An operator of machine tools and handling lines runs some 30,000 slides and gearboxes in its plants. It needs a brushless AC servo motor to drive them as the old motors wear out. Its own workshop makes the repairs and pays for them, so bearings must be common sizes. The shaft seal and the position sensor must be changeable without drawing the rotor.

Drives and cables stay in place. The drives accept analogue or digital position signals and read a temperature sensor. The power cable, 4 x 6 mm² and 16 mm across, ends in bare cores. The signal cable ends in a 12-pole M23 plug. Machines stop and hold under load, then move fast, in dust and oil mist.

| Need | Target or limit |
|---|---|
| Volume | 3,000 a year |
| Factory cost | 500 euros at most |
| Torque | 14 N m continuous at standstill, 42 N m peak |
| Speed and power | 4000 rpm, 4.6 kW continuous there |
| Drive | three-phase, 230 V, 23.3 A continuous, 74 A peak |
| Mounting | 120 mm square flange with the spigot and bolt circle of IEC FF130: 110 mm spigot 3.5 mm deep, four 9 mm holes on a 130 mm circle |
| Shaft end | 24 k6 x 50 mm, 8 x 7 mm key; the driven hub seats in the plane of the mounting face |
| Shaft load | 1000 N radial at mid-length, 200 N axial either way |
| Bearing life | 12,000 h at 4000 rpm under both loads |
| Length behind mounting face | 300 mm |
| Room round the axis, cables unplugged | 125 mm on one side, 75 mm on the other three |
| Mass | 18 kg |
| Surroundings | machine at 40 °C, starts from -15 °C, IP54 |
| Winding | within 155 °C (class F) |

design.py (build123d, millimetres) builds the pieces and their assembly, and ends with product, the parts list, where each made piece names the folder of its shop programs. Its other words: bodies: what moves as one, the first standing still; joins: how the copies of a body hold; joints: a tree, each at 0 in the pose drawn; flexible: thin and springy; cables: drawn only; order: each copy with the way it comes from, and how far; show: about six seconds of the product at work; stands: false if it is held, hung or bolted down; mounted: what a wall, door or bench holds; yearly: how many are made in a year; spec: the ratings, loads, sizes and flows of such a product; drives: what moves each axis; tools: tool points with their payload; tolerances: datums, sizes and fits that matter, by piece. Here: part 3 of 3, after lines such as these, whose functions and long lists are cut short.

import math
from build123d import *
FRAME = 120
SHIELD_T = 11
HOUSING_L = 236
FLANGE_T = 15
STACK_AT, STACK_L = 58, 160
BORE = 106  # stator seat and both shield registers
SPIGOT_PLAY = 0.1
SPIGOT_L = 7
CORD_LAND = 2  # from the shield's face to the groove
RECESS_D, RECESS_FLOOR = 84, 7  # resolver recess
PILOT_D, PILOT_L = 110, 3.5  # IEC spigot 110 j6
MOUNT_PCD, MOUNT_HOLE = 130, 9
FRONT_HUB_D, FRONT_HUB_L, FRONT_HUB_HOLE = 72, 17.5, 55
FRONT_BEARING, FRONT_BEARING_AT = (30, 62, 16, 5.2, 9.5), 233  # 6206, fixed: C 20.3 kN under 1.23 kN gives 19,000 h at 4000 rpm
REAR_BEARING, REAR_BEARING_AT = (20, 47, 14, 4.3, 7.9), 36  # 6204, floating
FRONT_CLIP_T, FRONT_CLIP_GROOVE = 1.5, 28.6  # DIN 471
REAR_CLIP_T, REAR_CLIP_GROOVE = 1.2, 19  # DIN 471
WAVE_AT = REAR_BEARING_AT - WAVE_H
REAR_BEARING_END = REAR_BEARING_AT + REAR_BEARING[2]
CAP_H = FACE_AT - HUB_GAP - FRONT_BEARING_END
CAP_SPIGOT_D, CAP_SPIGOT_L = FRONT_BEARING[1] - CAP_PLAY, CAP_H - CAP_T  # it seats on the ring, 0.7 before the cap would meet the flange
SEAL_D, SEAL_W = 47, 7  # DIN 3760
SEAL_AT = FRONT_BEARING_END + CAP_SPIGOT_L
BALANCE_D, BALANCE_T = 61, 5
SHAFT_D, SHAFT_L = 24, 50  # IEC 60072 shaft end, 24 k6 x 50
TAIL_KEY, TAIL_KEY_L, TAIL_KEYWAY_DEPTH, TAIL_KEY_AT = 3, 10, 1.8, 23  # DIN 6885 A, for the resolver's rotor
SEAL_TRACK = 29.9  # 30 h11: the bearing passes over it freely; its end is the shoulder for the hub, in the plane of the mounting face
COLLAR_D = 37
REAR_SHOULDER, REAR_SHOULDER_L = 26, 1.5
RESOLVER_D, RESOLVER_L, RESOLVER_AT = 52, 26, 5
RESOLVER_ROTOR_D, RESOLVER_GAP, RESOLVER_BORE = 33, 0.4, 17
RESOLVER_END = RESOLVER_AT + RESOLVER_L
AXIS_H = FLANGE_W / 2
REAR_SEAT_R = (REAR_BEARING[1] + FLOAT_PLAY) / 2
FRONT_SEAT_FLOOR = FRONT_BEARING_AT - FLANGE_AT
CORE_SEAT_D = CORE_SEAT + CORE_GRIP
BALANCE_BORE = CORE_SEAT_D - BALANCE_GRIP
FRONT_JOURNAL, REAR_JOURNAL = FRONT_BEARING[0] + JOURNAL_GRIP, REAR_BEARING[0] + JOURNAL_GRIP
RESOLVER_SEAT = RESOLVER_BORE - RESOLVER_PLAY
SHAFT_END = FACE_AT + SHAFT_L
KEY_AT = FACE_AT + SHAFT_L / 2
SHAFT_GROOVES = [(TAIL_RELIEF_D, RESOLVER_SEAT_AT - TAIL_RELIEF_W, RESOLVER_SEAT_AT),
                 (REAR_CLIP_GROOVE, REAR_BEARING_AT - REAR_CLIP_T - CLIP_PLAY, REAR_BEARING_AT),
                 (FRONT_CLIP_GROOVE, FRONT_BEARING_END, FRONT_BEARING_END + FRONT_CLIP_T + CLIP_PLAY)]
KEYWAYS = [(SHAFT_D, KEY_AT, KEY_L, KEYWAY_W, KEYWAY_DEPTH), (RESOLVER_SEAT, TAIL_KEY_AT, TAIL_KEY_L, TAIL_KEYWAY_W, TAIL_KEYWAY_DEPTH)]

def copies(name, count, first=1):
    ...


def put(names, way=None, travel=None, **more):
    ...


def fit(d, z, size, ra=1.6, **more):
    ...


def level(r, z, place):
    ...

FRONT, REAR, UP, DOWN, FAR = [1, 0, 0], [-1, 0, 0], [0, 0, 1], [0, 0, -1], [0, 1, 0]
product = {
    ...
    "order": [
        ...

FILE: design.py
        put("Cover O-ring-1", REAR, 10),
        put("Rear cover-1", REAR, 10),
        put(copies("Cover screw", 4), REAR, 20),
        put("Lid gasket-1", UP, 10),
        put("Lid-1", UP, 10),
        put(copies("Lid screw", 4), UP, 20),
        put("Key-1", UP, 10),
        put("Rating plate-1", FAR, 10),
        put("Warning sign-1", UP, 10),
    ],
    "show": [{"move": {"rotor": 720}, "seconds": 2, "steady": True}, {"move": {"rotor": 630}, "seconds": 1}, {"move": {"rotor": 810}, "seconds": 1},
             {"move": {"rotor": 0}, "seconds": 2}],
    "tools": [{"on": "Shaft-1", "at": [KEY_AT, 0, AXIS_H], "payload_kg": 100}],
    # Summed by squares, the levels keep the resolver's rotor within 0.2 of its stator, and the clamps pressing; heat adds 0.2, and the resolver bears 0.5
    "tolerances": {
        "Housing": {"general": "ISO 2768-mK", "datums": [[FRAME / 2 - 3, 0, HOUSING_L], [BORE / 2, 0, HOUSING_L - SPIGOT_L]],
                    "features": [fit(BORE, HOUSING_L - SPIGOT_L, "H7"), fit(BORE, SPIGOT_L, "H7", position=0.05), level(FRAME / 2 - 3, 0, 0.1)]},
        "Front flange": {"general": "ISO 2768-mK", "datums": [[FRAME / 2 - 3, 0, 0], [(BORE - SPIGOT_PLAY) / 2, 0, -CORD_LAND / 2]],
                         "features": [fit(BORE - SPIGOT_PLAY, -CORD_LAND / 2, "js6"), fit(FRONT_BEARING[1], 0, "H6", position=0.05),
                                      fit(PILOT_D, FLANGE_T + PILOT_L / 2, "js6", position=0.05),  # j6
                                      level(FRONT_HUB_HOLE / 2 + 1, FRONT_SEAT_FLOOR, 0.05)]},
        "Bearing cap": {"general": "ISO 2768-mK", "datums": [[FRONT_HUB_HOLE / 2 + 1, 0, 0], [CAP_SPIGOT_D / 2, 0, CAP_SPIGOT_L / 2]],
                        "features": [fit(CAP_SPIGOT_D, CAP_SPIGOT_L / 2, "js7"), fit(SEAL_D, CAP_H - SEAL_W / 2, "H8", position=0.05)]},
        "Rear shield": {"general": "ISO 2768-mK", "datums": [[FRAME / 2 - 3, 0, SHIELD_T], [(BORE - SPIGOT_PLAY) / 2, 0, SHIELD_T + CORD_LAND / 2]],
                        "features": [fit(BORE - SPIGOT_PLAY, SHIELD_T + CORD_LAND / 2, "js6"), fit(2 * REAR_SEAT_R, REAR_BEARING_AT, "JS6", position=0.05),
                                     fit(RESOLVER_D, RESOLVER_END - RESOLVER_L / 2, "H7", position=0.05),
                                     level(RESOLVER_D / 2 - 2, RESOLVER_END, 0.05), level(RECESS_D / 2 - 2, RECESS_FLOOR, 0.05),
                                     level(REAR_SEAT_R - 2, WAVE_AT, 0.05)]},  # the wave spring's seat
        "Balance ring": {"general": "ISO 2768-mK", "features": [fit(BALANCE_BORE, BALANCE_T / 2, "H7")]},
        "Shaft": {"general": "ISO 2768-mK", "datums": [[COLLAR_D / 2 - 1.5, 0, FRONT_BEARING_AT], [FRONT_JOURNAL / 2, 0, FRONT_BEARING_AT + 5]],
                  "features": [fit(FRONT_JOURNAL, FRONT_BEARING_AT + 5, "js5", ra=0.4), fit(REAR_JOURNAL, REAR_BEARING_AT + 5, "js5", ra=0.4),
                               fit(CORE_SEAT_D, STACK_AT, "js5", ra=0.8), level(RESOLVER_BORE / 2 + 0.7, RESOLVER_END, 0.1),
                               fit(SHAFT_D, KEY_AT, [0, 0.015], ra=0.8),  # k6
                               fit(SEAL_TRACK, SEAL_AT + SEAL_W / 2, "js7", ra=0.4), fit(RESOLVER_SEAT, TAIL_KEY_AT, "js6", ra=0.8, position=0.02),
                               *[{"at": [0, d / 2 - depth / 2, station + length / 2], "d": width, "size": [-0.015, 0.015]}  # P9
                                 for d, station, length, width, depth in KEYWAYS],
                               # From each bearing's shoulder to the far wall of its groove there is always room for ring and circlip
                               level(FRONT_CLIP_GROOVE / 2 + 0.3, SHAFT_GROOVES[2][2], 0.05), level(REAR_SHOULDER / 2 - 1.5, REAR_BEARING_END, 0.05),
                               level(REAR_CLIP_GROOVE / 2 + 0.25, SHAFT_GROOVES[1][1], 0.05)]},
    },
    "stands": False,
    "mounted": ["Front flange-1"],
    "spec": {
        "grams": 16000,
        "mates": [["Front flange-1", f"PCD {MOUNT_PCD}"]],
        "volts": 230, "watts": 4600, "ip": 54, "rpm": 4000,  # 11 N m at full speed, bolted to a machine at 40 C
        "celsius": [-15, 120],  # the housing, from a cold start to full load
        "loads": [{"on": "Shaft-1", "newtons": 1000, "way": [0, 0, -1], "at": [KEY_AT, 0, AXIS_H]},
                  {"on": "Shaft-1", "newtons": 200, "way": REAR, "at": [SHAFT_END, 0, AXIS_H]},
                  {"joint": "rotor", "newton_metres": 42}],
    },
}
